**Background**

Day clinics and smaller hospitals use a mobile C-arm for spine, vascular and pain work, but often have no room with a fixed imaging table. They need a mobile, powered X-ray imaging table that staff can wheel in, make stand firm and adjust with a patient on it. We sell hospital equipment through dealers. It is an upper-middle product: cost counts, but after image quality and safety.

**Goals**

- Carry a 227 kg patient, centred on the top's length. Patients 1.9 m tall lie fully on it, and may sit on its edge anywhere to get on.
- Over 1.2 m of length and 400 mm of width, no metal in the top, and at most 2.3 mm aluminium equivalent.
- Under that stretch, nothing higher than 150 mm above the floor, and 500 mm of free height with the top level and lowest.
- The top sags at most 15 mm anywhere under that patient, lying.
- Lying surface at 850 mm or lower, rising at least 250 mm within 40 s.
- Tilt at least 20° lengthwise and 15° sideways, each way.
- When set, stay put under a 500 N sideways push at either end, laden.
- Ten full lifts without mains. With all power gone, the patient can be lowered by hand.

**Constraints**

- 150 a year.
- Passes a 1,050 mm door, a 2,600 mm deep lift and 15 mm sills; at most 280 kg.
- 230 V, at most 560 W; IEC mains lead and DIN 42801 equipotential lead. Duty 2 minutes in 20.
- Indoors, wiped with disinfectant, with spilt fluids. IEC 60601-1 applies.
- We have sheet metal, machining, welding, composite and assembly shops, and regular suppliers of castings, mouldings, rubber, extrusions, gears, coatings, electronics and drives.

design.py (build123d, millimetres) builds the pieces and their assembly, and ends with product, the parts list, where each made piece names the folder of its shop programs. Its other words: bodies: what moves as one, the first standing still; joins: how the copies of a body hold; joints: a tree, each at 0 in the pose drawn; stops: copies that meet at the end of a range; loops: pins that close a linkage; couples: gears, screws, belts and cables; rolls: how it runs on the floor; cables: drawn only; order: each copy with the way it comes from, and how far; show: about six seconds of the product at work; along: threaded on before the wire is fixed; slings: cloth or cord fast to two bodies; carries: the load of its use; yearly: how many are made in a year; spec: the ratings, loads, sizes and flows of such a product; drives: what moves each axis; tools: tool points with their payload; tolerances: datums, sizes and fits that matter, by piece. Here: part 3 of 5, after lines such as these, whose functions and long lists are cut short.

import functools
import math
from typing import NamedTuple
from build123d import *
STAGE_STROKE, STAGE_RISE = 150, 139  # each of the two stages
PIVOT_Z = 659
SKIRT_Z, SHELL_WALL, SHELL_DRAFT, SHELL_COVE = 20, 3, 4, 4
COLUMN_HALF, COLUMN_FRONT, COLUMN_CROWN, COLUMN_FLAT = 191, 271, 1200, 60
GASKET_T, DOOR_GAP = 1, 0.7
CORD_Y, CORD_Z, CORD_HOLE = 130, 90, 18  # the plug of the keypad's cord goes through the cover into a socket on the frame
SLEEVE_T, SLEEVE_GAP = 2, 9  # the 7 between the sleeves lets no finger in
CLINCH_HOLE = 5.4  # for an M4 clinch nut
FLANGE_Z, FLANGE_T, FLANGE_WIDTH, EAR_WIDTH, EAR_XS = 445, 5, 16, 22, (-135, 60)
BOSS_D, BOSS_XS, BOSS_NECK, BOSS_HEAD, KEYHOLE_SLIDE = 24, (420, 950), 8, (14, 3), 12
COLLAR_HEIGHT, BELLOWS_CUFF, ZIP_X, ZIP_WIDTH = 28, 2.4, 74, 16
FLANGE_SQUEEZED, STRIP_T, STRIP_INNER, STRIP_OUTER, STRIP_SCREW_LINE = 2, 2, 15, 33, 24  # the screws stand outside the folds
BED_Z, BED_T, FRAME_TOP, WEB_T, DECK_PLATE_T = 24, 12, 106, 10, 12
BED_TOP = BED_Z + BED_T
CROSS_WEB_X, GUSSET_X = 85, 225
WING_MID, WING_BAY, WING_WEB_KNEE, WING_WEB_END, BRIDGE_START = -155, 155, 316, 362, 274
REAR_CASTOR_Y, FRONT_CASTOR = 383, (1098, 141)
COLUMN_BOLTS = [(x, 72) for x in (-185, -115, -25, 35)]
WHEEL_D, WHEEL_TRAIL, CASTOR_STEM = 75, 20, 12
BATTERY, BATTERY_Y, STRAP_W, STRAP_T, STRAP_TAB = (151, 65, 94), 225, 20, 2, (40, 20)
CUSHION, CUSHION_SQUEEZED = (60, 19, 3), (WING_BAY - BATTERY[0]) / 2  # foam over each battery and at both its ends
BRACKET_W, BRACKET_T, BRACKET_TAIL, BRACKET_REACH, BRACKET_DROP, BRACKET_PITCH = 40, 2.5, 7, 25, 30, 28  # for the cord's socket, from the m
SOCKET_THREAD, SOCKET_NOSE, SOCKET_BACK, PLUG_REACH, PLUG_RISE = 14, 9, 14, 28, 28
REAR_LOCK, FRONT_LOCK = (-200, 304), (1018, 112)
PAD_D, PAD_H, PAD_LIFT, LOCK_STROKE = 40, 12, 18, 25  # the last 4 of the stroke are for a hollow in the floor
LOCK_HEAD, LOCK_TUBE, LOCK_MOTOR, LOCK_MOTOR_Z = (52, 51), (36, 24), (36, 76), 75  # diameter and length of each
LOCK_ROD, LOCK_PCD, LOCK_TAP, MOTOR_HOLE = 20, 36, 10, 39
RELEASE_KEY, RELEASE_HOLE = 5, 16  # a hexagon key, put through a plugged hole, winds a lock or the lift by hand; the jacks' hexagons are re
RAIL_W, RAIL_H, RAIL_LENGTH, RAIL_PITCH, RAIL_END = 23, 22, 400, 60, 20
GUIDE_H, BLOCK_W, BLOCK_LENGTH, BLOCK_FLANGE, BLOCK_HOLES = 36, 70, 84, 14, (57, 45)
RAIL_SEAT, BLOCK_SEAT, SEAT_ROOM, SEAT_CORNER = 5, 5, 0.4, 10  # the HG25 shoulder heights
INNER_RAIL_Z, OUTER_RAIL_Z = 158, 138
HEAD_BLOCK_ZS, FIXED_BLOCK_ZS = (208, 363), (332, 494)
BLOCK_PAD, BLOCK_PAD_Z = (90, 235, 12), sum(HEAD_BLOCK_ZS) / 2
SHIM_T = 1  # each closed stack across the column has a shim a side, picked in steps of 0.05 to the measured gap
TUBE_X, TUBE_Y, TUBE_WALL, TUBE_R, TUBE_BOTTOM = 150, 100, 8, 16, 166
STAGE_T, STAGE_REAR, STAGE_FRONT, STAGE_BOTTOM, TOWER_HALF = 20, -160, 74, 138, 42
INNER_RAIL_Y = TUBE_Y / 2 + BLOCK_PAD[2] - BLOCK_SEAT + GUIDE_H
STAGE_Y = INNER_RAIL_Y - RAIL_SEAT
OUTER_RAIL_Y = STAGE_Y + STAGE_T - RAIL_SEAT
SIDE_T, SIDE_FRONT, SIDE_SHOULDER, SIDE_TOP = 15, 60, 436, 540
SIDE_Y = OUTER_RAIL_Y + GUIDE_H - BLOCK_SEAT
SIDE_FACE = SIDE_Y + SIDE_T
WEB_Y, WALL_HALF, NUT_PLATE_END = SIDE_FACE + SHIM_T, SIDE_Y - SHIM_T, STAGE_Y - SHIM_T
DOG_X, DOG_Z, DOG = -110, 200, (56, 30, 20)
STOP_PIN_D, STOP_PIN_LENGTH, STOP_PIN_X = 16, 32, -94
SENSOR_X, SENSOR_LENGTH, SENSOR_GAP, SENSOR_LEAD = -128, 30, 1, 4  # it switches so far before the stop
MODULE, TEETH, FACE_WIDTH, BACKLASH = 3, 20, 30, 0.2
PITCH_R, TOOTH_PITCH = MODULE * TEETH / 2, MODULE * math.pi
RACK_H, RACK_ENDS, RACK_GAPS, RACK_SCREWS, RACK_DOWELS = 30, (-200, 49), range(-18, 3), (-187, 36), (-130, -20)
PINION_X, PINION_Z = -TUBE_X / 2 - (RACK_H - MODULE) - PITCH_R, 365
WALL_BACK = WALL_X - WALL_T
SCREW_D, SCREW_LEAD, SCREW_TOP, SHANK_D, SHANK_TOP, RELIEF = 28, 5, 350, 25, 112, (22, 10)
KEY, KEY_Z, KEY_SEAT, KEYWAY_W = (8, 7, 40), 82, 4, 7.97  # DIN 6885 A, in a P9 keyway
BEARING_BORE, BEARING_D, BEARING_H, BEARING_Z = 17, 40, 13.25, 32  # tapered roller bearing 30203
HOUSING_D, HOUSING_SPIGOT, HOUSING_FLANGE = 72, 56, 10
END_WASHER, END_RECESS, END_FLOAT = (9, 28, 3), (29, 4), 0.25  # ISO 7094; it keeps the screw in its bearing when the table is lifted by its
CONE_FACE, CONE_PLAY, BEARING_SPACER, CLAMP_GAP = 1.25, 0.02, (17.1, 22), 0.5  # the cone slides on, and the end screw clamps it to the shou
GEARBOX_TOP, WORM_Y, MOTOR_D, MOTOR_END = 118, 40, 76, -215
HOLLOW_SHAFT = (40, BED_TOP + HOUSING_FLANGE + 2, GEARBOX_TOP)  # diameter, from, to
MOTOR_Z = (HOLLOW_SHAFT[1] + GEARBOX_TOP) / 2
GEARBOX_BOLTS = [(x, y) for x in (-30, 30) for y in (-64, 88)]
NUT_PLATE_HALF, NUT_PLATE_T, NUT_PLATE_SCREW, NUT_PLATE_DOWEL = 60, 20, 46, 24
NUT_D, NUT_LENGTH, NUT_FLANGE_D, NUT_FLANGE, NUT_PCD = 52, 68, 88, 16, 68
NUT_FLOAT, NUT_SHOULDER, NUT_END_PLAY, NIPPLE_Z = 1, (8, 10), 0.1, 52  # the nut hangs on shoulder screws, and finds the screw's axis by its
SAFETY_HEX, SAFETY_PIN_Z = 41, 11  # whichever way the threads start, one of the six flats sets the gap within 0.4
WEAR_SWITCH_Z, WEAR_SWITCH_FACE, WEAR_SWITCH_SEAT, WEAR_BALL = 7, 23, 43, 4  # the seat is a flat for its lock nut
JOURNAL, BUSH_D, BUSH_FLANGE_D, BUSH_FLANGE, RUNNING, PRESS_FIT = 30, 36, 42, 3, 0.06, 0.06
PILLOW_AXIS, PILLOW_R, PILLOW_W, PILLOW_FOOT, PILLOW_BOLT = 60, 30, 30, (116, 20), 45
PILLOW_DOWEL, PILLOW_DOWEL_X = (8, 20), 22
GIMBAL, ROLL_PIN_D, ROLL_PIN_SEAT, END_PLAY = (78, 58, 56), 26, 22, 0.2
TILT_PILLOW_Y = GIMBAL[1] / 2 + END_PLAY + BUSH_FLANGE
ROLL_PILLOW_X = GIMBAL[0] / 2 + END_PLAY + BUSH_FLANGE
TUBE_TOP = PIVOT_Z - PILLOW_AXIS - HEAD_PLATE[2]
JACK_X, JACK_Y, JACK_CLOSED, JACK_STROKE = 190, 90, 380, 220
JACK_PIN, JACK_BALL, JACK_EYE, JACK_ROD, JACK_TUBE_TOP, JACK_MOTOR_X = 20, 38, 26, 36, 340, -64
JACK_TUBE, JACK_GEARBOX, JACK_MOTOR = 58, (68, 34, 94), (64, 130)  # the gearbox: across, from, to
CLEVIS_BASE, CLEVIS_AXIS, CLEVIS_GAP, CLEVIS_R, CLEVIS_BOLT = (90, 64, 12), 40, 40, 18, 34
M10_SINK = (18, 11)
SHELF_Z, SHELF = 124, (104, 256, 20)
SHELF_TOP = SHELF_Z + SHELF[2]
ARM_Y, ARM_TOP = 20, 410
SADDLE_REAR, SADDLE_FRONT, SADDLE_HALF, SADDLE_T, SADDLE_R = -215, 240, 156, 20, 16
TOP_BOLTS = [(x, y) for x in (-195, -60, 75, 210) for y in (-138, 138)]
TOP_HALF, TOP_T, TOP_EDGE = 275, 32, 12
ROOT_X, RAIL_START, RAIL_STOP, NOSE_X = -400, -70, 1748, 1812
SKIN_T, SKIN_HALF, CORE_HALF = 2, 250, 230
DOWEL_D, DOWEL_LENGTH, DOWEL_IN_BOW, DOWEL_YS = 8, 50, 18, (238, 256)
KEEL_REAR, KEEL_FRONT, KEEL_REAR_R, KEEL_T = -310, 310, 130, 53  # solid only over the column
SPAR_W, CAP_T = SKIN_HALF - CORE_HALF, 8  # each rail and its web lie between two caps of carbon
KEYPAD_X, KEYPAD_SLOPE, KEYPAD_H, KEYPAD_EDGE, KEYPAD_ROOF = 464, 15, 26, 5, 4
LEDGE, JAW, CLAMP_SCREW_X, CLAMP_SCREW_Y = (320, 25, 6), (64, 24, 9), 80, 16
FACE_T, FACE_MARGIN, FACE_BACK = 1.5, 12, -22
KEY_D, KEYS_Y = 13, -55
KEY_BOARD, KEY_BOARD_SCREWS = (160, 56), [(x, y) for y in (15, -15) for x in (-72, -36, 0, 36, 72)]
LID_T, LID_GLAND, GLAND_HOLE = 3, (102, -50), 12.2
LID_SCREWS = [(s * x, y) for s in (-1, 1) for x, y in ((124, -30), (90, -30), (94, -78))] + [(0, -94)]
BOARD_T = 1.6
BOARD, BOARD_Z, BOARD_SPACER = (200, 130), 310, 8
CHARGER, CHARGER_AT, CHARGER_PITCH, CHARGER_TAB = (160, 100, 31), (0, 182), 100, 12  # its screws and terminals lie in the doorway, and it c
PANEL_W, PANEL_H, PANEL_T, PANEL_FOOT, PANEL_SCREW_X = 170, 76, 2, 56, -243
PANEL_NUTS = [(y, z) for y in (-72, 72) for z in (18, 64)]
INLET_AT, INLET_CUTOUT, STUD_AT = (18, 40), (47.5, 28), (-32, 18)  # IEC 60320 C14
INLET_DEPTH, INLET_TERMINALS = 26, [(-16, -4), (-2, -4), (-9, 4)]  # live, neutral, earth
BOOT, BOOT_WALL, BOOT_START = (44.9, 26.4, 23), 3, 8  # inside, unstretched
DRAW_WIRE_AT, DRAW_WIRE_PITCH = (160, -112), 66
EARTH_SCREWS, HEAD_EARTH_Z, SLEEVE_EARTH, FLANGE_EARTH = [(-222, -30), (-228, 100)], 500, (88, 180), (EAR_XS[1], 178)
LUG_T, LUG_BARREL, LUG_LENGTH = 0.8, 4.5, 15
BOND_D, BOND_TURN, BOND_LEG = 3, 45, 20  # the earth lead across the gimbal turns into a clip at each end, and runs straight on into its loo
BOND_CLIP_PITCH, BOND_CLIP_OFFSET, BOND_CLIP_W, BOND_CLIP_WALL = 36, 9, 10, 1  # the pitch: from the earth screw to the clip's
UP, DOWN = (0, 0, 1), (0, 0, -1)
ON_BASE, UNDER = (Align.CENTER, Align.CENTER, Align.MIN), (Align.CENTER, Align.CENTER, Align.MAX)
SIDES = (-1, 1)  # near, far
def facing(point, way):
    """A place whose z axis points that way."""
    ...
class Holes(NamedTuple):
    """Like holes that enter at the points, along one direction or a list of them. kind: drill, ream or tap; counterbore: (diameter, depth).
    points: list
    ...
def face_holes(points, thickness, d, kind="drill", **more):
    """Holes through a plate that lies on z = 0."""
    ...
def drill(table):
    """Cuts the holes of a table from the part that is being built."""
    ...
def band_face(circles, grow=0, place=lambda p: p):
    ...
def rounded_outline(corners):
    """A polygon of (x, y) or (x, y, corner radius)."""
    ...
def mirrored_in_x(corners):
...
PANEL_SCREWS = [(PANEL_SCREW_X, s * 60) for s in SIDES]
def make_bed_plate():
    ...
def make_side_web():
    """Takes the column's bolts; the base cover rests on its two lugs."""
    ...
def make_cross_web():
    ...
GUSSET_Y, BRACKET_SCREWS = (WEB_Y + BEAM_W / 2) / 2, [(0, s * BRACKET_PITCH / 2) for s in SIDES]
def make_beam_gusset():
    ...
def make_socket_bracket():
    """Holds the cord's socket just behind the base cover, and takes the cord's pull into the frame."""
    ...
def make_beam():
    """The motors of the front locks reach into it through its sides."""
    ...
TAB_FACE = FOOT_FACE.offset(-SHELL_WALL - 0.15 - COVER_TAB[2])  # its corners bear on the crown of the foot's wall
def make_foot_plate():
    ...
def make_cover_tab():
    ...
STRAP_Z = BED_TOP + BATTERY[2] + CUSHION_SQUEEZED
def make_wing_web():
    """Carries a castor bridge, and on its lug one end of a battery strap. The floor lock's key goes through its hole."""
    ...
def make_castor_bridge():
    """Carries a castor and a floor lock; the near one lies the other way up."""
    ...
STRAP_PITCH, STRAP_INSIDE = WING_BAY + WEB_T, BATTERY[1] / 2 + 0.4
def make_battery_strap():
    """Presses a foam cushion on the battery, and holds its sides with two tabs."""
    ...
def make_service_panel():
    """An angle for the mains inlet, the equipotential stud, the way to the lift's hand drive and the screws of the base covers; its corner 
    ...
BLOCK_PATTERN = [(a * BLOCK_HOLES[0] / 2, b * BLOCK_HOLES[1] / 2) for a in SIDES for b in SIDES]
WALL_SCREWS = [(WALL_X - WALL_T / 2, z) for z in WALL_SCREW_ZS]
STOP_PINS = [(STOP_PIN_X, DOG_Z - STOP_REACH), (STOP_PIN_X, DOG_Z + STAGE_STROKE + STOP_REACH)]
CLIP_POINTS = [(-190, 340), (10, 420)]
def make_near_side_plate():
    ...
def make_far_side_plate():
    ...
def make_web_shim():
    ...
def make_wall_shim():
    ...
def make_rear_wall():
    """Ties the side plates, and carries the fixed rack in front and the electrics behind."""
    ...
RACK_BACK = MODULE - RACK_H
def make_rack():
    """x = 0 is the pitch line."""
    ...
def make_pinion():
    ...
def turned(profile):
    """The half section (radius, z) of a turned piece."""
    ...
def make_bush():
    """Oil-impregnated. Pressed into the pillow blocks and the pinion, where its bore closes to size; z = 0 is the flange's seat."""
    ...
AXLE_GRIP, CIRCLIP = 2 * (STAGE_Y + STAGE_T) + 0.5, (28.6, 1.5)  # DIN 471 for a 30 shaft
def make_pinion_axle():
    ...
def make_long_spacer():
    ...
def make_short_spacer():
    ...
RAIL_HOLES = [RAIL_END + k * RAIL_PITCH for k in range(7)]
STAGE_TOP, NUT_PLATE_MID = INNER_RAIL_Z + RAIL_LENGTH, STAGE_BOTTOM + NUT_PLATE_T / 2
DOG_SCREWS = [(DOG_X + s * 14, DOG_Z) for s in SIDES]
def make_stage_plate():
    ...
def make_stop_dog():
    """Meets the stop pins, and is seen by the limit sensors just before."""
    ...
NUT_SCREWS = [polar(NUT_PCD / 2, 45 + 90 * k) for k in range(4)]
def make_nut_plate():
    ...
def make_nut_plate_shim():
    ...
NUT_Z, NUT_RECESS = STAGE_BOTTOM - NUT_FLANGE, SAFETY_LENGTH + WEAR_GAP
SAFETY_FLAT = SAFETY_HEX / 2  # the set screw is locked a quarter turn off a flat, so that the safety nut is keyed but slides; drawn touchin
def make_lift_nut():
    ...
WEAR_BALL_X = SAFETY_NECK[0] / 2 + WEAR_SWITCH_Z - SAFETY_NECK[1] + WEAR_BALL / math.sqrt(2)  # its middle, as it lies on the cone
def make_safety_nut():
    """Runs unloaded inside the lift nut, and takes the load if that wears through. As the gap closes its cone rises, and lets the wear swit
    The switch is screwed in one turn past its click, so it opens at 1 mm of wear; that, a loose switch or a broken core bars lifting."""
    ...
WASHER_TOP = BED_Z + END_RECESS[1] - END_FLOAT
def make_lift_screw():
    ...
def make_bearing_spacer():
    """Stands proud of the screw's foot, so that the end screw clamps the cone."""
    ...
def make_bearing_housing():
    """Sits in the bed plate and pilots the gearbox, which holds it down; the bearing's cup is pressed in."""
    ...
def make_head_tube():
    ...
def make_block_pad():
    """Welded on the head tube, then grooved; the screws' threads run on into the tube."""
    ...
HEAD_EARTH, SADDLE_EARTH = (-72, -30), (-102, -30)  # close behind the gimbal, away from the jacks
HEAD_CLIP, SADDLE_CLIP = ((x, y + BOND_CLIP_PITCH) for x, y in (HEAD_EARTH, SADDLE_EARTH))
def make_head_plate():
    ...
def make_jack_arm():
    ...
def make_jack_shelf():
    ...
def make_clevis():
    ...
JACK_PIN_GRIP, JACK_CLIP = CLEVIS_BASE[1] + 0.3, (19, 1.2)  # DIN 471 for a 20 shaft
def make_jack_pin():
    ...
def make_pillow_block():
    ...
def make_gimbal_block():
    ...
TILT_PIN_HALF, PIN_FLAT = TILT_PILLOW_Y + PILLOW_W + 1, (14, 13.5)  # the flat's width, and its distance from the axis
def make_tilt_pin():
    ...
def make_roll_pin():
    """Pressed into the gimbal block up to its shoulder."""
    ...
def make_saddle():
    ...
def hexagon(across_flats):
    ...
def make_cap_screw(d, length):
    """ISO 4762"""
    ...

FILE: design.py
def make_button_screw(d, length):
    """ISO 7380"""
    head, height, key = {3: (5.7, 1.65, 2), 4: (7.6, 2.2, 2.5), 5: (9.5, 2.75, 3), 8: (14, 4.4, 5)}[d]
    with BuildPart() as screw:
        revolve(turned([(0, -length), (d / 2, -length), (d / 2, 0), (head / 2, 0), (head / 2, 0.15 * height), (0.42 * head, 0.55 * height), (0.68 * key, height), (0, height)]), Axis.Z)
        extrude(Pos(0, 0, 0.4 * height) * hexagon(key), d, mode=Mode.SUBTRACT)
    return screw.part


def make_shoulder_screw(length):
    """ISO 7379, 8 across with an M6 thread; z = 0 is the shoulder's seat."""
    with BuildPart() as screw:
        revolve(turned([(0, -11), (3, -11), (3, 0), (4, 0), (4, length), (6.5, length), (6.5, length + 5.5), (0, length + 5.5)]), Axis.Z)
        extrude(Pos(0, 0, length + 2.2) * hexagon(4), 4, mode=Mode.SUBTRACT)
    return screw.part


def make_grease_nipple():
    """DIN 71412 A, M6"""
    with BuildPart() as nipple:
        revolve(turned([(0.8, -5.5), (3, -5.5), (3, 3), (2.2, 5), (3.25, 7.5), (2.2, 10.5), (0.8, 10.5)]), Axis.Z)
        extrude(hexagon(7), 3)
        Cylinder(0.8, 22, mode=Mode.SUBTRACT)
    return nipple.part


def make_set_screw(d, length):
    """ISO 4026"""
    with BuildPart() as screw:
        Cylinder(d / 2, length, align=UNDER)
        extrude(hexagon(d / 2), d / 2, dir=DOWN, mode=Mode.SUBTRACT)
    return screw.part


def make_dowel(d, length):
    with BuildPart() as dowel:
        Cylinder(d / 2, length, align=ON_BASE)
        chamfer(dowel.edges().filter_by(GeomType.CIRCLE), d / 10)
    return dowel.part


def make_ring(bore, outside, height):
    with BuildPart() as ring:
        Cylinder(outside / 2, height, align=ON_BASE)
        Cylinder(bore / 2, height, align=ON_BASE, mode=Mode.SUBTRACT)
    return ring.part


def make_insert(d, length):
    with BuildPart() as insert:
        Cylinder((d + 1) / 2, length, align=UNDER)
        Cylinder(d / 2, length, align=UNDER, mode=Mode.SUBTRACT)
    return insert.part


def make_nut(d, across_flats, height):
    with BuildPart() as nut:
        extrude(hexagon(across_flats), height)
        Cylinder(d / 2, height, align=ON_BASE, mode=Mode.SUBTRACT)
    return nut.part


def make_clinch_nut():
    """M4; z = 0 is the sheet's face."""
    with BuildPart() as nut:
        revolve(turned([(2, -0.9), (CLINCH_HOLE / 2, -0.9), (CLINCH_HOLE / 2, 0), (3.95, 0), (3.95, 2), (2, 2)]), Axis.Z)
    return nut.part


def make_clip(groove, outside, thickness, mouth):
    with BuildPart() as clip:
        add(make_ring(groove, outside, thickness))
        Box(outside, mouth, thickness, align=(Align.MIN, Align.CENTER, Align.MIN), mode=Mode.SUBTRACT)
    return clip.part


def make_spacer(d, across_flats, length, stud):
    """Hexagon spacer, male below and female above."""
    with BuildPart() as spacer:
        extrude(hexagon(across_flats), length)
        Cylinder(d / 2, stud, align=UNDER)
        with Locations((0, 0, length)):
            Cylinder(d / 2, 2 * d, align=UNDER, mode=Mode.SUBTRACT)
    return spacer.part


def make_push_rivet():
    grip = SLEEVE_T + BELLOWS_CUFF
    with BuildPart() as rivet:
        revolve(turned([(0, 1.2), (3, 1.2), (4.5, 0.4), (4.5, 0), (2.45, 0), (2.45, -grip), (2.9, -grip - 0.3), (1.8, -grip - 4), (0, -grip - 4)]), Axis.Z)
    return rivet.part


GLAND_LENGTH, CORD_D = 22, 4


def make_cord_gland():
    """M12; its dome nut closes a collet and a seal on the cord's sheath."""
    with BuildPart() as gland:
        revolve(turned([(0, -8), (6, -8), (6, 5.5), (8.4, 5.5), (8.3, 16.5), (6, GLAND_LENGTH), (0, GLAND_LENGTH)]), Axis.Z)
        extrude(hexagon(15), 3.5)
        Cylinder(3.25, 2 * 16, mode=Mode.SUBTRACT)
        Cylinder(CORD_D / 2, GLAND_LENGTH, align=ON_BASE, mode=Mode.SUBTRACT)
    return gland.part


def make_cord_socket():
    """Put in from behind its bracket, whose back is z = 0."""
    r = SOCKET_THREAD / 2
    with BuildPart() as socket:
        revolve(turned([(0, -SOCKET_BACK), (r - 0.5, -SOCKET_BACK), (r - 0.5, -3), (r + 2, -3), (r + 2, 0), (r, 0), (r, SOCKET_NOSE), (4.6, SOCKET_NOSE), (4.6, 2), (5.1, 2), (5.1, -2), (0, -2)]), Axis.Z)
    return socket.part


def make_cord_plug():
    """z = 0 is the socket's mouth. A pull on its sleeve draws its latch in; a collet in the elbow grips the cord."""
    r = SOCKET_THREAD / 2
    with BuildPart() as elbow:
        revolve(turned([(0, 0), (r, 0), (r, PLUG_REACH), (0, PLUG_REACH)]), Axis.Z)
        revolve(turned([(3.8, 0), (3.8, -10), (4.4, -10), (4.95, -7.6), (4.5, -7.1), (4.5, 0)]), Axis.Z)
        with Locations(Pos(0, 0, PLUG_REACH - r) * Rot(-90, 0, 0)):
            Cone(r - 1, CORD_D / 2 + 1.5, PLUG_RISE, align=ON_BASE)
    return elbow.part


def make_hole_plug(wall):
    r = RELEASE_HOLE / 2
    with BuildPart() as plug:
        revolve(turned([(0, 1.2), (r, 1.2), (r + 1.5, 0.4), (r + 1.5, 0), (r - 0.1, 0), (r - 0.1, -wall - 0.1), (r + 0.4, -wall - 0.4), (r - 0.6, -wall - 3),
                        (r - 1.2, -wall - 3), (r - 1.2, 0), (0, 0)]), Axis.Z)
    return plug.part


def hand_drive(place):
    """Adds to a unit the boss of its motor shaft, with the socket for the key; the place's z points outward."""
    with Locations(place):
        Cylinder(7, 10, align=UNDER)
    extrude(place * hexagon(RELEASE_KEY), 8, dir=-Plane(place).z_dir, mode=Mode.SUBTRACT)


def rail_section(play=0):
    w, h = RAIL_W / 2 + play, RAIL_H + play
    return rounded_outline(mirrored_in_x([(w, 0), (w, 8), (w - 3, 11), (w - 3, 13), (w, 16), (w, h - 2), (w - 2, h)]))


def make_guide_rail():
    """Runs along y from its lower end; z = 0 is its seat."""
    with BuildPart() as rail:
        extrude(Plane.XZ * rail_section(), RAIL_LENGTH, dir=(0, 1, 0))
        drill([face_holes([(0, y) for y in RAIL_HOLES], RAIL_H, 7, counterbore=(11, 9))])
    return rail.part


def make_guide_block():
    """z = 0 is its rail's seat."""
    with BuildPart() as block:
        with Locations((0, 0, GUIDE_H)):
            Box(BLOCK_W, 58, BLOCK_FLANGE, align=UNDER)
        with Locations((0, 0, 5.5)):
            Box(46, BLOCK_LENGTH, GUIDE_H - 6, align=ON_BASE)
        extrude(Plane.XZ * rail_section(0.02), BLOCK_LENGTH, both=True, mode=Mode.SUBTRACT)
        drill([Holes([(x, y, GUIDE_H) for x, y in BLOCK_PATTERN], DOWN, 8, BLOCK_FLANGE)])
    return block.part


def make_gearmotor():
    with BuildPart() as unit:
        with BuildSketch(Plane.XY.offset(BED_TOP)):
            with Locations((0, 12)):
                RectangleRounded(84, 176, 10)
        extrude(amount=HOUSING_FLANGE)
        with Locations((0, 0, BED_TOP)):
            Cylinder(48, GEARBOX_TOP - BED_TOP, align=ON_BASE)
        with Locations(facing((MOTOR_END, WORM_Y, MOTOR_Z), (1, 0, 0))):
            Cylinder(MOTOR_D / 2, -MOTOR_END - 62, align=ON_BASE)
            Cylinder(24, 46 - MOTOR_END, align=ON_BASE)
        hand_drive(facing((MOTOR_END - 8, WORM_Y, MOTOR_Z), (-1, 0, 0)))
        with Locations((-62, WORM_Y, MOTOR_Z)):
            Box(8, MOTOR_D, MOTOR_D)
        with Locations((0, 0, BED_TOP)):
            Cylinder(HOUSING_D / 2 + 0.05, HOUSING_FLANGE, align=ON_BASE, mode=Mode.SUBTRACT)
            Cylinder(HOLLOW_SHAFT[0] / 2 + 0.03, GEARBOX_TOP, align=ON_BASE, mode=Mode.SUBTRACT)
        with Locations((0, 0, MOTOR_Z)):
            Cylinder(30.03, 20.1, mode=Mode.SUBTRACT)
        drill([Holes([(x, y, BED_TOP + HOUSING_FLANGE) for x, y in GEARBOX_BOLTS], DOWN, 9, HOUSING_FLANGE)])
    return unit.part


def make_gearmotor_output():
    with BuildPart() as shaft:
        with Locations((0, 0, MOTOR_Z)):
            Cylinder(HOLLOW_SHAFT[0] / 2, HOLLOW_SHAFT[2] - HOLLOW_SHAFT[1])
            Cylinder(30, 20)
            Cylinder(SHANK_D / 2, GEARBOX_TOP, mode=Mode.SUBTRACT)
        chamfer([e for e in shaft.edges().filter_by(GeomType.CIRCLE) if e.radius < SHANK_D / 2 + 1], 1)
        with Locations((0, 0, MOTOR_Z)):
            Box(SHANK_D / 2 + 3.3, KEY[0], GEARBOX_TOP, align=(Align.MIN, Align.CENTER, Align.CENTER), mode=Mode.SUBTRACT)
    return shaft.part


def make_key():
    with BuildPart() as key:
        with BuildSketch(Plane.YZ.offset(SHANK_D / 2 - KEY_SEAT)):
            SlotOverall(KEY[2], KEY[0], rotation=90)
        extrude(amount=KEY[1])
    return key.part


def make_bearing_cup():
    with BuildPart() as cup:
        revolve(turned([(15.5, 0), (BEARING_D / 2, 0), (BEARING_D / 2, 11), (18.25, 11)]), Axis.Z)
    return cup.part

def make_bearing_cone():
    with BuildPart() as cone:
        revolve(turned([(BEARING_BORE / 2, CONE_FACE), (15.8, CONE_FACE), (18.24, 11), (14, BEARING_H), (BEARING_BORE / 2, BEARING_H)]), Axis.Z)
    return cone.part


PISTON = (44, 20)
PISTON_Z = JACK_TUBE_TOP - 10 - JACK_STROKE - PISTON[1]


def jack_eye(way):
    """A rod end about the origin, with its neck that way along z."""
    with BuildPart() as eye:
        Cylinder(JACK_EYE, 16, rotation=(90, 0, 0))
        with Locations((0, 0, way * 18)):
            Box(30, 16, 36)
        Sphere(JACK_BALL / 2 + 0.02, mode=Mode.SUBTRACT)
    return eye.part


def make_jack_case():
    with BuildPart() as case:
        add(jack_eye(1))
        with BuildSketch(Plane.XY.offset(JACK_GEARBOX[1])):
            with Locations((JACK_MOTOR_X / 2, 0)):
                SlotCenterToCenter(-JACK_MOTOR_X, JACK_GEARBOX[0])
        extrude(amount=JACK_GEARBOX[2] - JACK_GEARBOX[1])
        with Locations((0, 0, JACK_GEARBOX[2])):
            Cylinder(JACK_TUBE / 2, JACK_TUBE_TOP - JACK_GEARBOX[2], align=ON_BASE)
        with Locations((JACK_MOTOR_X, 0, JACK_GEARBOX[2])):
            Cylinder(JACK_MOTOR[0] / 2, JACK_MOTOR[1], align=ON_BASE)
        hand_drive(facing((JACK_MOTOR_X, 0, JACK_GEARBOX[2] + JACK_MOTOR[1] + 8), UP))
        with Locations((0, 0, PISTON_Z)):
            Cylinder(PISTON[0] / 2 + 0.03, JACK_STROKE + PISTON[1], align=ON_BASE, mode=Mode.SUBTRACT)
            Cylinder(JACK_ROD / 2 + 0.03, JACK_TUBE_TOP, align=ON_BASE, mode=Mode.SUBTRACT)
    return case.part


def make_jack_rod():
    """Its eye is the origin."""
    with BuildPart() as rod:
        add(jack_eye(-1))
        with Locations((0, 0, PISTON_Z - JACK_CLOSED)):
            Cylinder(JACK_ROD / 2, JACK_CLOSED - PISTON_Z - 34, align=ON_BASE)
            Cylinder(PISTON[0] / 2, PISTON[1], align=ON_BASE)
    return rod.part


def make_jack_ball():
    with BuildPart() as ball:
        Sphere(JACK_BALL / 2)
        Cylinder(JACK_PIN / 2 + 2.5, CLEVIS_GAP - 0.2)
        Cylinder(JACK_PIN / 2, CLEVIS_GAP, mode=Mode.SUBTRACT)
    return ball.part


CASTOR_RACE = FRAME_TOP - 14


def make_castor_head():
    with BuildPart() as head:
        with Locations((0, 0, FRAME_TOP)):
            Cylinder(CASTOR_STEM / 2, DECK_PLATE_T, align=ON_BASE)
            Cylinder(8, 20, align=UNDER)
        extrude(Pos(0, 0, FRAME_TOP) * hexagon(32), 6, dir=DOWN)
        with Locations((0, 0, CASTOR_RACE)):
            Cylinder(30, 8, align=ON_BASE)
        with Locations((0, 0, FRAME_TOP - 20)):
            Cylinder(13, 3, align=UNDER)
    return head.part


def make_castor_fork():
    with BuildPart() as fork:
        with Locations((0, 0, CASTOR_RACE)):
            Cylinder(30, CASTOR_RACE - WHEEL_D - 3, align=UNDER)
        extrude(Plane.XZ * band_face([(-WHEEL_TRAIL, WHEEL_D / 2, 18), (12, WHEEL_D - 4, 10), (-14, WHEEL_D - 4, 10)]), 7, both=True)
        with Locations((0, 0, FRAME_TOP - 20.05)):
            Cylinder(8.03, 10, align=ON_BASE, mode=Mode.SUBTRACT)
            Cylinder(13.5, 4, align=UNDER, mode=Mode.SUBTRACT)
        with Locations((-WHEEL_TRAIL, 0, WHEEL_D / 2)):
            Cylinder(6.03, 20, rotation=(90, 0, 0), mode=Mode.SUBTRACT)
    return fork.part


def make_castor_wheels():
    r = WHEEL_D / 2
    half = [(0, 21), (r - 12, 21), (r - 10, 24), (r - 2, 24), (r, 22), (r, 9.5), (r - 2, 7.2), (6, 7.2)]
    with BuildPart() as wheels:
        revolve(turned(half + [(x, -z) for x, z in reversed(half)]), Axis.Z)
    return wheels.part


LOCK_PISTON, LOCK_PISTON_Z, LOCK_MOTOR_END = (28, 12), 52, LOCK_HEAD[0] / 2 + LOCK_MOTOR[1]


def make_lock_actuator():
    """z = 0 is the floor. Its case is fixed, so the key's socket stays in line with its holes."""
    with BuildPart() as case:
        with Locations((0, 0, FRAME_TOP)):
            Cylinder(LOCK_HEAD[0] / 2, LOCK_HEAD[1], align=UNDER)
            Cylinder(LOCK_TUBE[0] / 2, LOCK_HEAD[1] + LOCK_TUBE[1], align=UNDER)
        with Locations(facing((0, 0, LOCK_MOTOR_Z), (1, 0, 0))):
            Cylinder(LOCK_MOTOR[0] / 2, LOCK_MOTOR_END, align=ON_BASE)
        hand_drive(facing((-LOCK_HEAD[0] / 2 - 4, 0, LOCK_MOTOR_Z), (-1, 0, 0)))
        Cylinder(LOCK_ROD / 2 + 0.03, LOCK_PISTON_Z, align=ON_BASE, mode=Mode.SUBTRACT)
        with Locations((0, 0, LOCK_PISTON_Z + PAD_LIFT - LOCK_STROKE)):
            Cylinder(LOCK_PISTON[0] / 2 + 0.03, LOCK_PISTON[1] + LOCK_STROKE, align=ON_BASE, mode=Mode.SUBTRACT)
        drill([Holes([(x, y, FRAME_TOP) for x, y in LOCK_SCREWS], DOWN, 6, LOCK_TAP, "tap", blind=True)])
    return case.part


def make_lock_plunger():
    with BuildPart() as plunger:
        with Locations((0, 0, LOCK_PISTON_Z)):
            Cylinder(LOCK_ROD / 2, LOCK_PISTON_Z - PAD_H, align=UNDER)
            Cylinder(LOCK_PISTON[0] / 2, LOCK_PISTON[1], align=ON_BASE)
        Cylinder(4, PAD_H + 18, align=ON_BASE, mode=Mode.SUBTRACT)
    return plunger.part


def make_lock_pad():
    with BuildPart() as pad:
        Cylinder(PAD_D / 2, PAD_H, align=ON_BASE)
        fillet(pad.edges().sort_by(Axis.Z)[0], 2)
        Cylinder(4, PAD_H + 14, align=ON_BASE)
    return pad.part


BATTERY_POLES = [(-BATTERY[0] / 2 + 14, s * 21, BATTERY[2]) for s in SIDES]


def make_battery():
    with BuildPart() as battery:
        Box(*BATTERY, align=ON_BASE)
        fillet(battery.edges().filter_by(Axis.Z) + battery.edges().group_by(Axis.Z)[-1], 2)
        with Locations(*BATTERY_POLES):
            Box(10, 6.3, 5, align=ON_BASE)
    return battery.part


def make_cushion():
    with BuildPart() as cushion:
        Box(*CUSHION, align=UNDER)
    return cushion.part


def make_charger():
    """A closed case, which sheds its heat into the rear wall."""
    with BuildPart() as charger:
        Box(*CHARGER, align=ON_BASE)
        with Locations((0, CHARGER[1] / 2)):
            Box(CHARGER_PITCH + 16, CHARGER_TAB, 2, align=(Align.CENTER, Align.MIN, Align.MIN))
        drill([face_holes([(s * CHARGER_PITCH / 2, (CHARGER[1] + CHARGER_TAB) / 2) for s in SIDES], 2, 4.5)])
    return charger.part


def make_tabbed_unit(width, height):
    """A relay or a fuse holder, with its fixing tab on top."""
    with BuildPart() as unit:
        Box(width, 48, height, align=ON_BASE)
        fillet(unit.edges().filter_by(Axis.Z), 2)
        with Locations((0, 30, 0)):
            Box(16, 18, 2, align=ON_BASE)
        drill([face_holes([(0, 32)], 2, 4.5)])
    return unit.part


def make_mains_inlet():
    with BuildPart() as inlet:
        Box(INLET_CUTOUT[0] + 3, INLET_CUTOUT[1] + 3, 2, align=ON_BASE)
        Box(INLET_CUTOUT[0] - 0.2, INLET_CUTOUT[1] - 0.2, INLET_DEPTH, align=UNDER)
        with Locations((0, 0, -PANEL_T)):
            Box(8, INLET_CUTOUT[1] + 1.2, 5, align=UNDER)
        with Locations((-9, 0, 2)):
            Box(24.5, 16.5, 17, align=UNDER, mode=Mode.SUBTRACT)
        with Locations((-16, -2, -15), (-9, 2, -15), (-2, -2, -15)):
            Box(2, 4, 14, align=ON_BASE)
        with Locations((15, 0, 2)):
            Box(10, 18, 3, align=ON_BASE)
    return inlet.part


def make_inlet_boot():
    """Stretched by 5 % over the inlet's back and its terminals."""
    width, height, depth = BOOT
    with BuildPart() as boot:
        Box(width + 2 * BOOT_WALL, height + 2 * BOOT_WALL, depth + BOOT_WALL, align=UNDER)
        Box(width, height, depth, align=UNDER, mode=Mode.SUBTRACT)
        drill([Holes([(x, y, -depth) for x, y in INLET_TERMINALS], DOWN, 2.5, BOOT_WALL)])
    return boot.part


def make_main_switch():
    with BuildPart() as switch:
        Box(21, 15, 2, align=ON_BASE)
        Box(19, 12.7, 11, align=UNDER)
        with Locations(*[(s * 3.5, 0, -11) for s in SIDES]):
            Box(0.8, 4.8, 6.1, align=UNDER)
        with BuildSketch(Plane.XZ):
            Polygon((-8.3, 2), (8.3, 2), (8.3, 5.1), (-8.3, 3.1), align=None)
        extrude(amount=5, both=True)
    return switch.part


def make_earth_stud():
    with BuildPart() as stud:
        extrude(hexagon(13), 4)
        Cylinder(3, 14, align=ON_BASE)
        Cylinder(3, 14, align=UNDER)
    return stud.part


def make_earth_lug():
    with BuildPart() as lug:
        Cylinder(5, LUG_T, align=ON_BASE)
        Box(LUG_LENGTH - 6, LUG_BARREL, LUG_T, align=(Align.MIN, Align.CENTER, Align.MIN))
        with Locations(facing((LUG_LENGTH, 0, LUG_BARREL / 2 + 0.2), (1, 0, 0))):
            Cylinder(LUG_BARREL / 2, 7, align=UNDER)
        Cylinder(2.65, LUG_T, align=ON_BASE, mode=Mode.SUBTRACT)
    return lug.part


def make_stop_button():
    with BuildPart() as button:
        revolve(turned([(0, 30), (12, 29), (20, 25), (20, 19), (11, 18), (11, 8), (15, 6), (15, 0), (11, 0), (11, -16), (10, -16), (10, -36), (0, -36)]), Axis.Z)
    return button.part


def make_limit_sensor():
    """z = 0 is its sensing face."""
    with BuildPart() as sensor:
        Cylinder(4, SENSOR_LENGTH, align=ON_BASE)
    return sensor.part


def make_wear_switch():
    """z = 0 is the front of its body; the plunger is drawn pressed in."""
    reach = WEAR_SWITCH_FACE - WEAR_BALL_X
    with BuildPart() as switch:
        Cylinder(4, SENSOR_LENGTH, align=ON_BASE)
        Cylinder(WEAR_BALL / 2 - 0.2, reach, align=UNDER)
        with Locations((0, 0, -reach)):
            Sphere(WEAR_BALL / 2)
    return switch.part


DRAW_WIRE_H = 50


def make_draw_wire():
    with BuildPart() as sensor:
        Box(50, 40, DRAW_WIRE_H, align=ON_BASE)
        Box(DRAW_WIRE_PITCH + 12, 20, 3, align=ON_BASE)
        Cylinder(5, DRAW_WIRE_H + 8, align=ON_BASE)
        drill([face_holes([(s * DRAW_WIRE_PITCH / 2, 0) for s in SIDES], 3, 5.5)])
    return sensor.part


def make_wire_anchor():
    with BuildPart() as anchor:
        Cylinder(2, 6, align=ON_BASE)
        extrude(hexagon(7), 6, dir=DOWN)
    return anchor.part


CLIP_OFFSET, CLIP_BORE = 18, 19


def p_clip(bore, offset, width, wall):
    """A nylon P-clip; the cables run along x."""
    with BuildPart() as clip:
        with Locations((0, (offset - width / 2) / 2, 0)):
            Box(width, offset + width / 2, 2, align=ON_BASE)
        with Locations((0, offset, bore / 2 + wall)):
            Cylinder(bore / 2 + wall, width, rotation=(0, 90, 0))
            Cylinder(bore / 2, width, rotation=(0, 90, 0), mode=Mode.SUBTRACT)
        drill([face_holes([(0, 0)], 2, 5.2)])
    return clip.part


def make_cable_clip():
    return p_clip(CLIP_BORE, CLIP_OFFSET, 12, 1.5)


def make_bond_clip():
    return p_clip(BOND_D, BOND_CLIP_OFFSET, BOND_CLIP_W, BOND_CLIP_WALL)


# ======== Places
def side_plane(y):
    """For a plate drawn in x and z, whose thickness runs from y toward the near side."""
    return Plane.XZ.offset(-y).location


def side_plates(inner, thickness):
    return [side_plane(-inner), side_plane(inner + thickness)]


def on_side(x, s, y, z):
    """At that distance to the near (-1) or far (1) side, facing outward, with its own y upward."""
    return Plane((x, s * y, z), x_dir=(-s, 0, 0), z_dir=(0, s, 0)).location


def on_wall(y, z, out=0):
    return Plane((WALL_BACK - out, y, z), x_dir=(0, -1, 0), z_dir=(-1, 0, 0)).location


def point(place, x=0, y=0, z=0):
    return (place * Pos(x, y, z)).position


def way(place, x, y, z):
    return point(place, x, y, z) - place.position


FLIP = Rot(180, 0, 0)
DECK_MID, DECK_UNDER = TOP * Pos(0, 0, -TOP_T / 2), TOP * Pos(0, 0, -TOP_T)
SADDLE = ROLLED * Pos(0, 0, PILLOW_AXIS)
KEEL_UNDER = DECK_UNDER * Pos(0, 0, -KEEL_T - SKIN_T)
FACE = KEYPAD * KEYPAD_FACE
PINION = MIDDLE * Pos(PINION_X, 0, PINION_Z)
TILT_PILLOWS = [PIVOT * on_side(0, s, TILT_PILLOW_Y, 0) for s in SIDES]
ROLL_PILLOWS = [ROLLED * Plane((s * ROLL_PILLOW_X, 0, 0), x_dir=(0, -s, 0), z_dir=(s, 0, 0)).location for s in SIDES]
PINION_SEAT = PINION * Rot(0, -math.degrees(STAGE_RISE / PITCH_R), 0) * side_plane(FACE_WIDTH / 2)
RACKS = [HEAD * Pos(PINION_X + PITCH_R, 0, PINION_Z) * Rot(0, 0, 180), Pos(PINION_X - PITCH_R, 0, PINION_Z) * FLIP]
CLEVISES = [HEAD * Pos(JACK_X, s * JACK_Y, SHELF_TOP) for s in SIDES] + [SADDLE * Pos(JACK_X, s * JACK_Y, 0) * Rot(0, 180, 0) for s in SIDES]
EYES = [point(clevis, z=CLEVIS_AXIS) for clevis in CLEVISES]
JACK_LINES = [EYES[2 + k] - EYES[k] for k in (0, 1)]
JACKS = [Plane(EYES[k], x_dir=Vector(0, 1, 0).cross(JACK_LINES[k]), z_dir=JACK_LINES[k]).location for k in (0, 1)]
JACK_PINS = [clevis * on_side(0, s, -CLEVIS_BASE[1] / 2, CLEVIS_AXIS) for clevis, s in zip(CLEVISES, (1, -1, 1, -1))]
CASTORS = [Pos(WING_MID, s * REAR_CASTOR_Y, 0) for s in SIDES] + [Pos(FRONT_CASTOR[0], s * FRONT_CASTOR[1], 0) for s in SIDES]
LOCKS = [Pos(REAR_LOCK[0], s * REAR_LOCK[1], 0) for s in SIDES] + [Pos(FRONT_LOCK[0], s * FRONT_LOCK[1], 0) * Rot(0, 0, -90 * s) for s in SIDES]
RELEASES = [*REAR_RELEASES, *(plane.location for plane in FRONT_RELEASES)]
SPARS = [Pos(0, s * (CORE_HALF + SPAR_W / 2), 0) for s in SIDES]
BATTERIES = [Pos(WING_MID, s * BATTERY_Y, BED_TOP) for s in SIDES]
STRAPS = [Pos(WING_MID, s * BATTERY_Y, STRAP_Z) for s in SIDES]
BAY_ENDS = [Plane((WING_MID + a * WING_BAY / 2, s * BATTERY_Y, FRAME_TOP - 20), x_dir=(0, 1, 0), z_dir=(a, 0, 0)).location for s in SIDES for a in SIDES]
INNER_RAILS = [MIDDLE * Plane((0, s * INNER_RAIL_Y, INNER_RAIL_Z), x_dir=(s, 0, 0), z_dir=(0, -s, 0)).location for s in SIDES]
OUTER_RAILS = [MIDDLE * on_side(0, s, OUTER_RAIL_Y, OUTER_RAIL_Z) for s in SIDES]
HEAD_BLOCKS = [HEAD * Plane((0, s * INNER_RAIL_Y, z), x_dir=(s, 0, 0), z_dir=(0, -s, 0)).location for s in SIDES for z in HEAD_BLOCK_ZS]
FIXED_BLOCKS = [on_side(0, s, OUTER_RAIL_Y, z) for s in SIDES for z in FIXED_BLOCK_ZS]
NUT = MIDDLE * Pos(0, 0, NUT_Z)
WEAR_SWITCH = NUT * facing((WEAR_SWITCH_FACE, 0, WEAR_SWITCH_Z), (1, 0, 0))
CONTROL_BOARD = on_wall(0, BOARD_Z, BOARD_SPACER)
CLIPS = [on_side(x, s, SIDE_FACE, z) * Rot(0, 0, 180) for s in SIDES for x, z in CLIP_POINTS]
STOP_BUTTON = MIDDLE * facing(STOP_BUTTON_AT, (-1, 0, 0))
MAIN_SWITCH = MIDDLE * SWITCH_PLANE.location
BRACKET = Pos(GUSSET_X + WEB_T / 2, CORD_Y, FRAME_TOP)
CORD_SOCKET = BRACKET * Pos(BRACKET_REACH - BRACKET_T, 0, CORD_Z - FRAME_TOP) * Plane.YZ.location
CORD_PLUG, GLAND = CORD_SOCKET * Pos(0, 0, SOCKET_NOSE), FACE * Pos(*LID_GLAND, -KEYPAD_H) * FLIP
HEAD_FACE = HEAD * Pos(0, 0, PIVOT_Z - PILLOW_AXIS)
BOND_CLIPS = [HEAD_FACE * Pos(*HEAD_CLIP) * Rot(0, 0, 90 + BOND_TURN), SADDLE * Pos(*SADDLE_CLIP) * Rot(0, 0, BOND_TURN - 90) * FLIP]
EARTH_POINTS = [*(Pos(x, y, BED_TOP) * Rot(0, 0, 90 * s) for (x, y), s in zip(EARTH_SCREWS, SIDES)), HEAD * Plane.YZ.offset(TUBE_X / 2).location * Pos(0, HEAD_EARTH_Z),
                HEAD_FACE * Pos(*HEAD_EARTH) * Rot(0, 0, 90), SADDLE * Pos(*SADDLE_EARTH) * Rot(0, 0, 90) * FLIP]
COVER_EARTHS = [Plane((COLUMN_REAR + SLEEVE_T, *SLEEVE_EARTH), x_dir=(0, -1, 0), z_dir=(1, 0, 0)).location, MIDDLE * Pos(*FLANGE_EARTH, FLANGE_Z) * FLIP]
LUGS = EARTH_POINTS + COVER_EARTHS
DOORS = [DOOR_PLANES[0].location, MIDDLE * DOOR_PLANES[1].location]
DOOR_SEATS = [door * Pos(x, y) for door, screws in zip(DOORS, DOOR_SCREWS) for x, y in screws]
SPACER_LENGTH, SENSOR_Y = COLUMN_HALF - SLEEVE_T - SIDE_FACE, STAGE_Y + STAGE_T + DOG[2] + SENSOR_GAP


def copies(piece, places):
    return [place * piece for place in places]


if __name__ == "__main__":
    assembly = Compound(children=[
        Pos(0, 0, BED_Z) * make_bed_plate(),  # Bed plate-1
        *copies(make_side_web(), side_plates(WEB_Y, WEB_T)),  # Side web
        Pos(CROSS_WEB_X, 0, BED_TOP) * Plane.YZ.location * make_cross_web(),  # Cross web-1
        *copies(make_beam_gusset(), [Plane((GUSSET_X + WEB_T * (s < 0), s * GUSSET_Y, BED_TOP), x_dir=(0, s, 0), z_dir=(s, 0, 0)).location for s in SIDES]),  # Beam gusset
        Pos(0, 0, BED_TOP + FRAME_H / 2) * make_beam(),  # Beam-1
        Pos(FRONT_CASTOR[0], 0, FRAME_TOP) * make_foot_plate(),  # Foot plate-1
        TAB_FACE.location * make_cover_tab(),  # Cover tab-1
        *copies(make_wing_web(), [Plane((x + WEB_T * (s < 0), 0, 0), x_dir=(0, s, 0), z_dir=(s, 0, 0)).location for s in SIDES for x in WING_WEB_XS]),  # Wing web
        *copies(make_castor_bridge(), [CASTORS[0] * Pos(0, 0, FRAME_TOP + DECK_PLATE_T) * FLIP, CASTORS[1] * Pos(0, 0, FRAME_TOP)]),  # Castor bridge
        *copies(make_castor_head(), CASTORS),  # Castor head
        *copies(make_castor_fork(), CASTORS),  # Castor fork
        *copies(make_castor_wheels(), [place * Pos(-WHEEL_TRAIL, 0, WHEEL_D / 2) * Rot(90, 0, 0) for place in CASTORS]),  # Castor wheels
        *copies(make_lock_actuator(), LOCKS),  # Lock actuator
        *copies(make_lock_plunger(), LOCKS),  # Lock plunger
        *copies(make_lock_pad(), LOCKS),  # Lock pad
        *copies(make_cap_screw(6, 20), [lock * Pos(x, y, FRAME_TOP + DECK_PLATE_T) for lock in LOCKS for x, y in LOCK_SCREWS]),  # Lock screw
        Location() * make_bearing_housing(),  # Bearing housing-1
        Pos(0, 0, BEARING_Z) * make_bearing_cup(),  # Bearing cup-1
        Pos(0, 0, BEARING_Z) * make_bearing_cone(),  # Bearing cone-1
        Location() * make_gearmotor(),  # Gearmotor-1
        Location() * make_gearmotor_output(),  # Gearmotor output-1
        *copies(make_cap_screw(8, 20), [Pos(x, y, BED_TOP + HOUSING_FLANGE) for x, y in GEARBOX_BOLTS]),  # Gearbox screw
        Location() * make_lift_screw(),  # Lift screw-1
        Pos(0, 0, KEY_Z) * make_key(),  # Key-1
        Pos(0, 0, WASHER_TOP) * make_bearing_spacer(),  # Bearing spacer-1
        Pos(0, 0, WASHER_TOP - END_WASHER[2]) * make_ring(*END_WASHER),  # End washer-1
        Pos(0, 0, WASHER_TOP - END_WASHER[2]) * FLIP * make_button_screw(8, 12),  # End screw-1
        side_plane(-SIDE_Y) * make_near_side_plate(),  # Near side plate-1
        side_plane(SIDE_FACE) * make_far_side_plate(),  # Far side plate-1
        *copies(make_web_shim(), side_plates(SIDE_FACE, SHIM_T)),  # Web shim
        *copies(make_cap_screw(12, 25), [on_side(x, s, WEB_Y + WEB_T, z) for s in SIDES for x, z in COLUMN_BOLTS]),  # Column bolt
        Plane.YZ.offset(WALL_BACK).location * make_rear_wall(),  # Rear wall-1
        *copies(make_wall_shim(), side_plates(WALL_HALF, SHIM_T)),  # Wall shim
        *copies(make_cap_screw(8, 30), [on_side(x, s, SIDE_FACE, z) for s in SIDES for x, z in WALL_SCREWS]),  # Wall screw
        *copies(make_dowel(STOP_PIN_D, STOP_PIN_LENGTH), [on_side(x, s, SIDE_FACE - STOP_PIN_LENGTH, z) for s in SIDES for x, z in STOP_PINS]),  # Stop pin
        *copies(make_guide_block(), HEAD_BLOCKS + FIXED_BLOCKS),  # Guide block
        *copies(make_cap_screw(6, 25), [block * Pos(x, y, GUIDE_H - BLOCK_FLANGE) * FLIP for block in HEAD_BLOCKS for x, y in BLOCK_PATTERN]),  # Head block screw
        *copies(make_cap_screw(8, 20), [block * Pos(x, y, GUIDE_H + SIDE_T - BLOCK_SEAT) for block in FIXED_BLOCKS for x, y in BLOCK_PATTERN]),  # Fixed block screw
        *copies(make_rack(), RACKS),  # Rack
        *copies(make_cap_screw(8, 30), [rack * facing((MODULE - 10, 0, z), (1, 0, 0)) for rack in RACKS for z in RACK_SCREWS]),  # Rack screw
        *copies(make_dowel(8, 20), [rack * facing((RACK_BACK - TUBE_WALL, 0, z), (1, 0, 0)) for rack in RACKS for z in RACK_DOWELS]),  # Rack dowel
        *copies(make_stage_plate(), [MIDDLE * place for place in side_plates(STAGE_Y, STAGE_T)]),  # Stage plate
        *copies(make_guide_rail(), INNER_RAILS + OUTER_RAILS),  # Guide rail
        *copies(make_cap_screw(6, 22), [rail * Pos(0, y, RAIL_H - 9) for rail in INNER_RAILS + OUTER_RAILS for y in RAIL_HOLES]),  # Rail screw
        *copies(make_stop_dog(), [MIDDLE * on_side(DOG_X, s, STAGE_Y + STAGE_T, DOG_Z) for s in SIDES]),  # Stop dog
        *copies(make_cap_screw(8, 30), [MIDDLE * on_side(x, s, STAGE_Y + STAGE_T + DOG[2] - 9, z) for s in SIDES for x, z in DOG_SCREWS]),  # Dog screw
        MIDDLE * Pos(0, 0, STAGE_BOTTOM) * make_nut_plate(),  # Nut plate-1
        *copies(make_nut_plate_shim(), [MIDDLE * place for place in side_plates(NUT_PLATE_END, SHIM_T)]),  # Nut plate shim
        *copies(make_cap_screw(10, 40), [MIDDLE * on_side(a * NUT_PLATE_SCREW, s, STAGE_Y + STAGE_T, NUT_PLATE_MID) for s in SIDES for a in SIDES]),  # Nut plate screw
        *copies(make_dowel(10, 40), [MIDDLE * on_side(a * NUT_PLATE_DOWEL, s, STAGE_Y - 20, NUT_PLATE_MID) for s in SIDES for a in SIDES]),  # Nut plate dowel
        NUT * make_lift_nut(),  # Lift nut-1
        *copies(make_shoulder_screw(NUT_SHOULDER[1]), [NUT * Pos(x, y, NUT_FLANGE) * FLIP for x, y in NUT_SCREWS]),  # Flange screw
        NUT * facing((NUT_D / 2, 0, NIPPLE_Z), (1, 0, 0)) * make_grease_nipple(),  # Grease nipple-1
        NUT * make_safety_nut(),  # Safety nut-1
        NUT * facing((-SAFETY_FLAT - 20, 0, SAFETY_PIN_Z), (-1, 0, 0)) * make_set_screw(6, 20),  # Safety nut screw-1
        WEAR_SWITCH * make_wear_switch(),  # Wear sensor-1
        PINION_SEAT * make_pinion(),  # Pinion-1
        PINION * side_plane(STAGE_Y + STAGE_T) * make_pinion_axle(),  # Pinion axle-1
        PINION * side_plane(STAGE_Y + STAGE_T - AXLE_GRIP - 0.05) * make_clip(CIRCLIP[0], 37, CIRCLIP[1], 5),  # Circlip-1
        PINION * on_side(0, -1, FACE_WIDTH / 2 + 0.5, 0) * make_long_spacer(),  # Long spacer-1
        PINION * on_side(0, 1, FACE_WIDTH / 2 + BUSH_FLANGE + 0.5, 0) * make_short_spacer(),  # Short spacer-1
        *copies(make_bush(), [*TILT_PILLOWS, *ROLL_PILLOWS, PINION_SEAT]),  # Bush
        HEAD * make_head_tube(),  # Head tube-1
        *copies(make_block_pad(), [HEAD * Pos(0, s * TUBE_Y / 2, BLOCK_PAD_Z) * Rot(-90 * s, 0, 0) for s in SIDES]),  # Block pad
        HEAD * Pos(0, 0, TUBE_TOP) * make_head_plate(),  # Head plate-1
        *copies(make_jack_arm(), [HEAD * place for place in side_plates(ARM_Y, WEB_T)]),  # Jack arm
        HEAD * Pos(JACK_X, 0, SHELF_Z) * make_jack_shelf(),  # Jack shelf-1
        *copies(make_pillow_block(), TILT_PILLOWS + ROLL_PILLOWS),  # Pillow block
        *copies(make_cap_screw(10, 35), [block * facing((a * PILLOW_BOLT, PILLOW_FOOT[1] - PILLOW_AXIS, PILLOW_W / 2), (0, 1, 0)) for block in TILT_PILLOWS + ROLL_PILLOWS for a in SIDES]),  # Pillow screw
        *copies(make_dowel(*PILLOW_DOWEL), [block * facing((a * PILLOW_DOWEL_X, -PILLOW_AXIS - PILLOW_DOWEL[1] / 2, PILLOW_W / 2), (0, 1, 0)) for block in TILT_PILLOWS + ROLL_PILLOWS for a in SIDES]),  # Pillow dowel
        TILTED * make_gimbal_block(),  # Gimbal block-1
        TILTED * Plane((0, 0, 0), x_dir=UP, z_dir=(0, 1, 0)).location * make_tilt_pin(),  # Tilt pin-1
        TILTED * Pos(0, 0, PIN_FLAT[1] + 12) * make_set_screw(8, 12),  # Tilt pin screw-1

        *copies(make_roll_pin(), [TILTED * facing((s * (GIMBAL[0] / 2 - ROLL_PIN_SEAT), 0, 0), (s, 0, 0)) for s in SIDES]),  # Roll pin
        *copies(make_clevis(), CLEVISES),  # Clevis
        *copies(make_cap_screw(10, 20), [clevis * Pos(a * CLEVIS_BOLT, 0, M10_SINK[1] - SADDLE_T) * FLIP for clevis in CLEVISES for a in SIDES]),  # Clevis screw
        *copies(make_jack_case(), JACKS),  # Jack
        *copies(make_jack_rod(), [jack * Pos(0, 0, line.length) for jack, line in zip(JACKS, JACK_LINES)]),  # Jack rod
        *copies(make_jack_ball(), [pin * Pos(0, 0, CLEVIS_BASE[1] / 2) for pin in JACK_PINS]),  # Jack ball
        *copies(make_jack_pin(), JACK_PINS),  # Jack pin
        *copies(make_clip(JACK_CLIP[0], 23.4, JACK_CLIP[1], 4), [pin * Pos(0, 0, JACK_PIN_GRIP + 0.05) for pin in JACK_PINS]),  # Jack pin clip
        SADDLE * make_saddle(),  # Saddle-1
        *copies(make_cap_screw(10, 45), [SADDLE * Pos(x, y, 0) * FLIP for x, y in TOP_BOLTS]),  # Top bolt
        DECK_UNDER * make_keel(),  # Keel-1
        DECK_UNDER * make_root_skin(),  # Root skin-1
        DECK_UNDER * make_belly_core(),  # Belly core-1
        *copies(make_belly_web(), [DECK_UNDER * spar for spar in SPARS]),  # Belly web
        *copies(make_lower_cap(), [DECK_UNDER * spar for spar in SPARS]),  # Lower cap
        *copies(make_upper_cap(), [TOP * spar * Pos(0, 0, -SKIN_T) for spar in SPARS]),  # Upper cap
        DECK_UNDER * make_lower_skin(),  # Lower skin-1
        *copies(make_insert_bar(), [DECK_UNDER * Pos(INSERT_X, s * INSERT_Y, SKIN_T) for s in SIDES]),  # Insert bar
        TOP * make_core(),  # Core-1
        TOP * make_root_bar(),  # Root bar-1
        TOP * make_tip_bar(),  # Tip bar-1
        *copies(make_side_rail(), [DECK_MID * FLIP, DECK_MID]),  # Side rail
        *copies(make_corner_loop(), [DECK_MID * FLIP, DECK_MID]),  # Corner loop
        TOP * make_upper_skin(),  # Upper skin-1
        TOP * BOW_PLACE * make_bow(),  # Bow-1
        *copies(make_dowel(DOWEL_D, DOWEL_LENGTH), [DECK_MID * facing((x, s * y, 0), (1, 0, 0)) for s in SIDES for x, y in
                                                    [(RAIL_START - DOWEL_IN_BOW, DOWEL_YS[1]), *((RAIL_STOP - DOWEL_IN_DECK, y) for y in DOWEL_YS)]]),  # Frame dowel
        Location() * make_near_base_cover(),  # Near base cover-1
        Location() * make_far_base_cover(),  # Far base cover-1
        Location() * make_rear_seam_seal(),  # Rear seam seal-1
        Location() * make_front_seam_seal(),  # Front seam seal-1
        *copies(make_button_screw(4, 8), [PANEL_FACE * Pos(x, y, SHELL_WALL) for x, y in PANEL_NUTS]),  # Base cover screw
        Location() * make_beam_cover(),  # Beam cover-1
        *copies(make_cover_boss(), [Pos(x, 0, FRAME_TOP) for x in BOSS_XS]),  # Cover boss
        *copies(make_button_screw(4, 8), [FOOT_FACE.location * Pos(x, y) for x, y in FOOT_SCREWS]),  # Beam cover screw
        *copies(make_hole_plug(SHELL_WALL), RELEASES),  # Release plug
        *copies(make_spacer(5, 8, SPACER_LENGTH, 8), [on_side(x, s, SIDE_FACE, z) for s in SIDES for x, z in SPACERS]),  # Cover spacer
        Location() * make_lower_column_cover(),  # Lower column cover-1
        Location() * make_sleeve_seal(),  # Sleeve seal-1
        *copies(make_button_screw(5, 10), [on_side(x, s, COLUMN_HALF, z) for s in SIDES for x, z in SPACERS]),  # Lower cover screw
        MIDDLE * make_upper_column_cover(),  # Upper column cover-1
        MIDDLE * Pos(0, 0, FLANGE_Z) * make_cover_flange(),  # Cover flange-1
        *copies(make_cap_screw(6, 20), [MIDDLE * Pos(x, y, FLANGE_Z + FLANGE_T) for x, y in EAR_POINTS]),  # Upper cover screw
        DOORS[0] * make_lower_door_gasket(),  # Lower door gasket-1
        DOORS[1] * make_upper_door_gasket(),  # Upper door gasket-1
        DOORS[0] * Pos(0, 0, DOOR_GAP) * make_lower_door(),  # Lower door-1
        DOORS[1] * Pos(0, 0, DOOR_GAP) * make_upper_door(),  # Upper door-1
        *copies(make_button_screw(4, 6), [seat * Pos(0, 0, DOOR_GAP + SLEEVE_T) for seat in DOOR_SEATS]),  # Door screw
        *copies(make_clinch_nut(), [seat * Pos(0, 0, -SLEEVE_T) * FLIP for seat in DOOR_SEATS] + [PANEL_FACE * Pos(x, y, -PANEL_T) * FLIP for x, y in PANEL_NUTS]),  # Clinch nut
        MIDDLE * make_bellows(),  # Bellows-1
        *copies(make_push_rivet(), [MIDDLE * facing(p + out * BELLOWS_CUFF, out) for p, out in RIVET_SEATS]),  # Push rivet
        *copies(make_clamp_strip(), [KEEL_UNDER * Pos(0, 0, -FLANGE_SQUEEZED) * FLIP, KEEL_UNDER * Pos(0, 0, -FLANGE_SQUEEZED - STRIP_T)]),  # Clamp strip
        *copies(make_button_screw(5, 16), [KEEL_UNDER * Pos(x, y, -FLANGE_SQUEEZED - STRIP_T) * FLIP for x, y in STRIP_SCREWS]),  # Strip screw
        KEYPAD * make_keypad_shell(),  # Keypad shell-1
        FACE * Pos(0, 0, -FACE_T) * make_keypad_face(),  # Keypad face-1
        FACE * Pos(0, KEYS_Y, KEY_BOARD_TOP) * make_key_mat(),  # Key mat-1
        FACE * Pos(0, KEYS_Y, KEY_BOARD_TOP - BOARD_T) * make_key_board(),  # Key board-1
        FACE * Pos(0, 0, -KEYPAD_H) * make_keypad_lid(),  # Keypad lid-1
        FACE * Pos(0, 0, LID_T - KEYPAD_H) * make_lid_gasket(),  # Lid gasket-1
        *copies(make_insert(3, 4), [FACE * Pos(x, KEYS_Y + y, KEY_BOARD_TOP) * FLIP for x, y in KEY_BOARD_SCREWS] + [FACE * Pos(x, y, LID_T - KEYPAD_H) * FLIP for x, y in LID_SCREWS]),  # Small insert
        *copies(make_button_screw(3, 5), [FACE * Pos(x, KEYS_Y + y, KEY_BOARD_TOP - BOARD_T) * FLIP for x, y in KEY_BOARD_SCREWS]),  # Key board screw
        *copies(make_button_screw(3, 8), [FACE * Pos(x, y, -KEYPAD_H) * FLIP for x, y in LID_SCREWS]),  # Lid screw
        *copies(make_insert(5, 8), [KEYPAD * Pos(s * CLAMP_SCREW_X, CLAMP_SCREW_Y, JAW_TOP) for s in SIDES]),  # Large insert
        *copies(make_set_screw(5, 10), [KEYPAD * Pos(s * CLAMP_SCREW_X, CLAMP_SCREW_Y, -LEDGE[2] - TOP_T - 10) * FLIP for s in SIDES]),  # Keypad clamp screw
        GLAND * make_cord_gland(),  # Cord gland-1
        GLAND * Pos(0, 0, -LID_T) * FLIP * make_nut(12, 17, 5),  # Gland nut-1
        BRACKET * make_socket_bracket(),  # Socket bracket-1
        *copies(make_cap_screw(4, 8), [BRACKET * Pos(x, y, BRACKET_T) for x, y in BRACKET_SCREWS]),  # Bracket screw
        CORD_SOCKET * make_cord_socket(),  # Cord socket-1
        CORD_SOCKET * Pos(0, 0, BRACKET_T) * make_nut(SOCKET_THREAD, 17, 4),  # Socket nut-1
        CORD_PLUG * make_cord_plug(),  # Cord plug-1
        *copies(make_battery(), BATTERIES),  # Battery
        *copies(make_battery_strap(), STRAPS),  # Battery strap
        *copies(make_cushion(), STRAPS + BAY_ENDS),  # Battery cushion
        *copies(make_button_screw(5, 10), [strap * Pos(a * STRAP_PITCH / 2, 0, STRAP_T) for strap in STRAPS for a in SIDES]),  # Strap screw
        PANEL * make_service_panel(),  # Service panel-1
        *copies(make_button_screw(5, 12), [Pos(x, y, BED_TOP + PANEL_T) for x, y in PANEL_SCREWS]),  # Panel screw
        PANEL_FACE * Pos(*INLET_AT) * make_mains_inlet(),  # Mains inlet-1
        PANEL_FACE * Pos(*INLET_AT, -BOOT_START) * make_inlet_boot(),  # Inlet boot-1
        PANEL_FACE * Pos(*STUD_AT) * make_earth_stud(),  # Earth stud-1
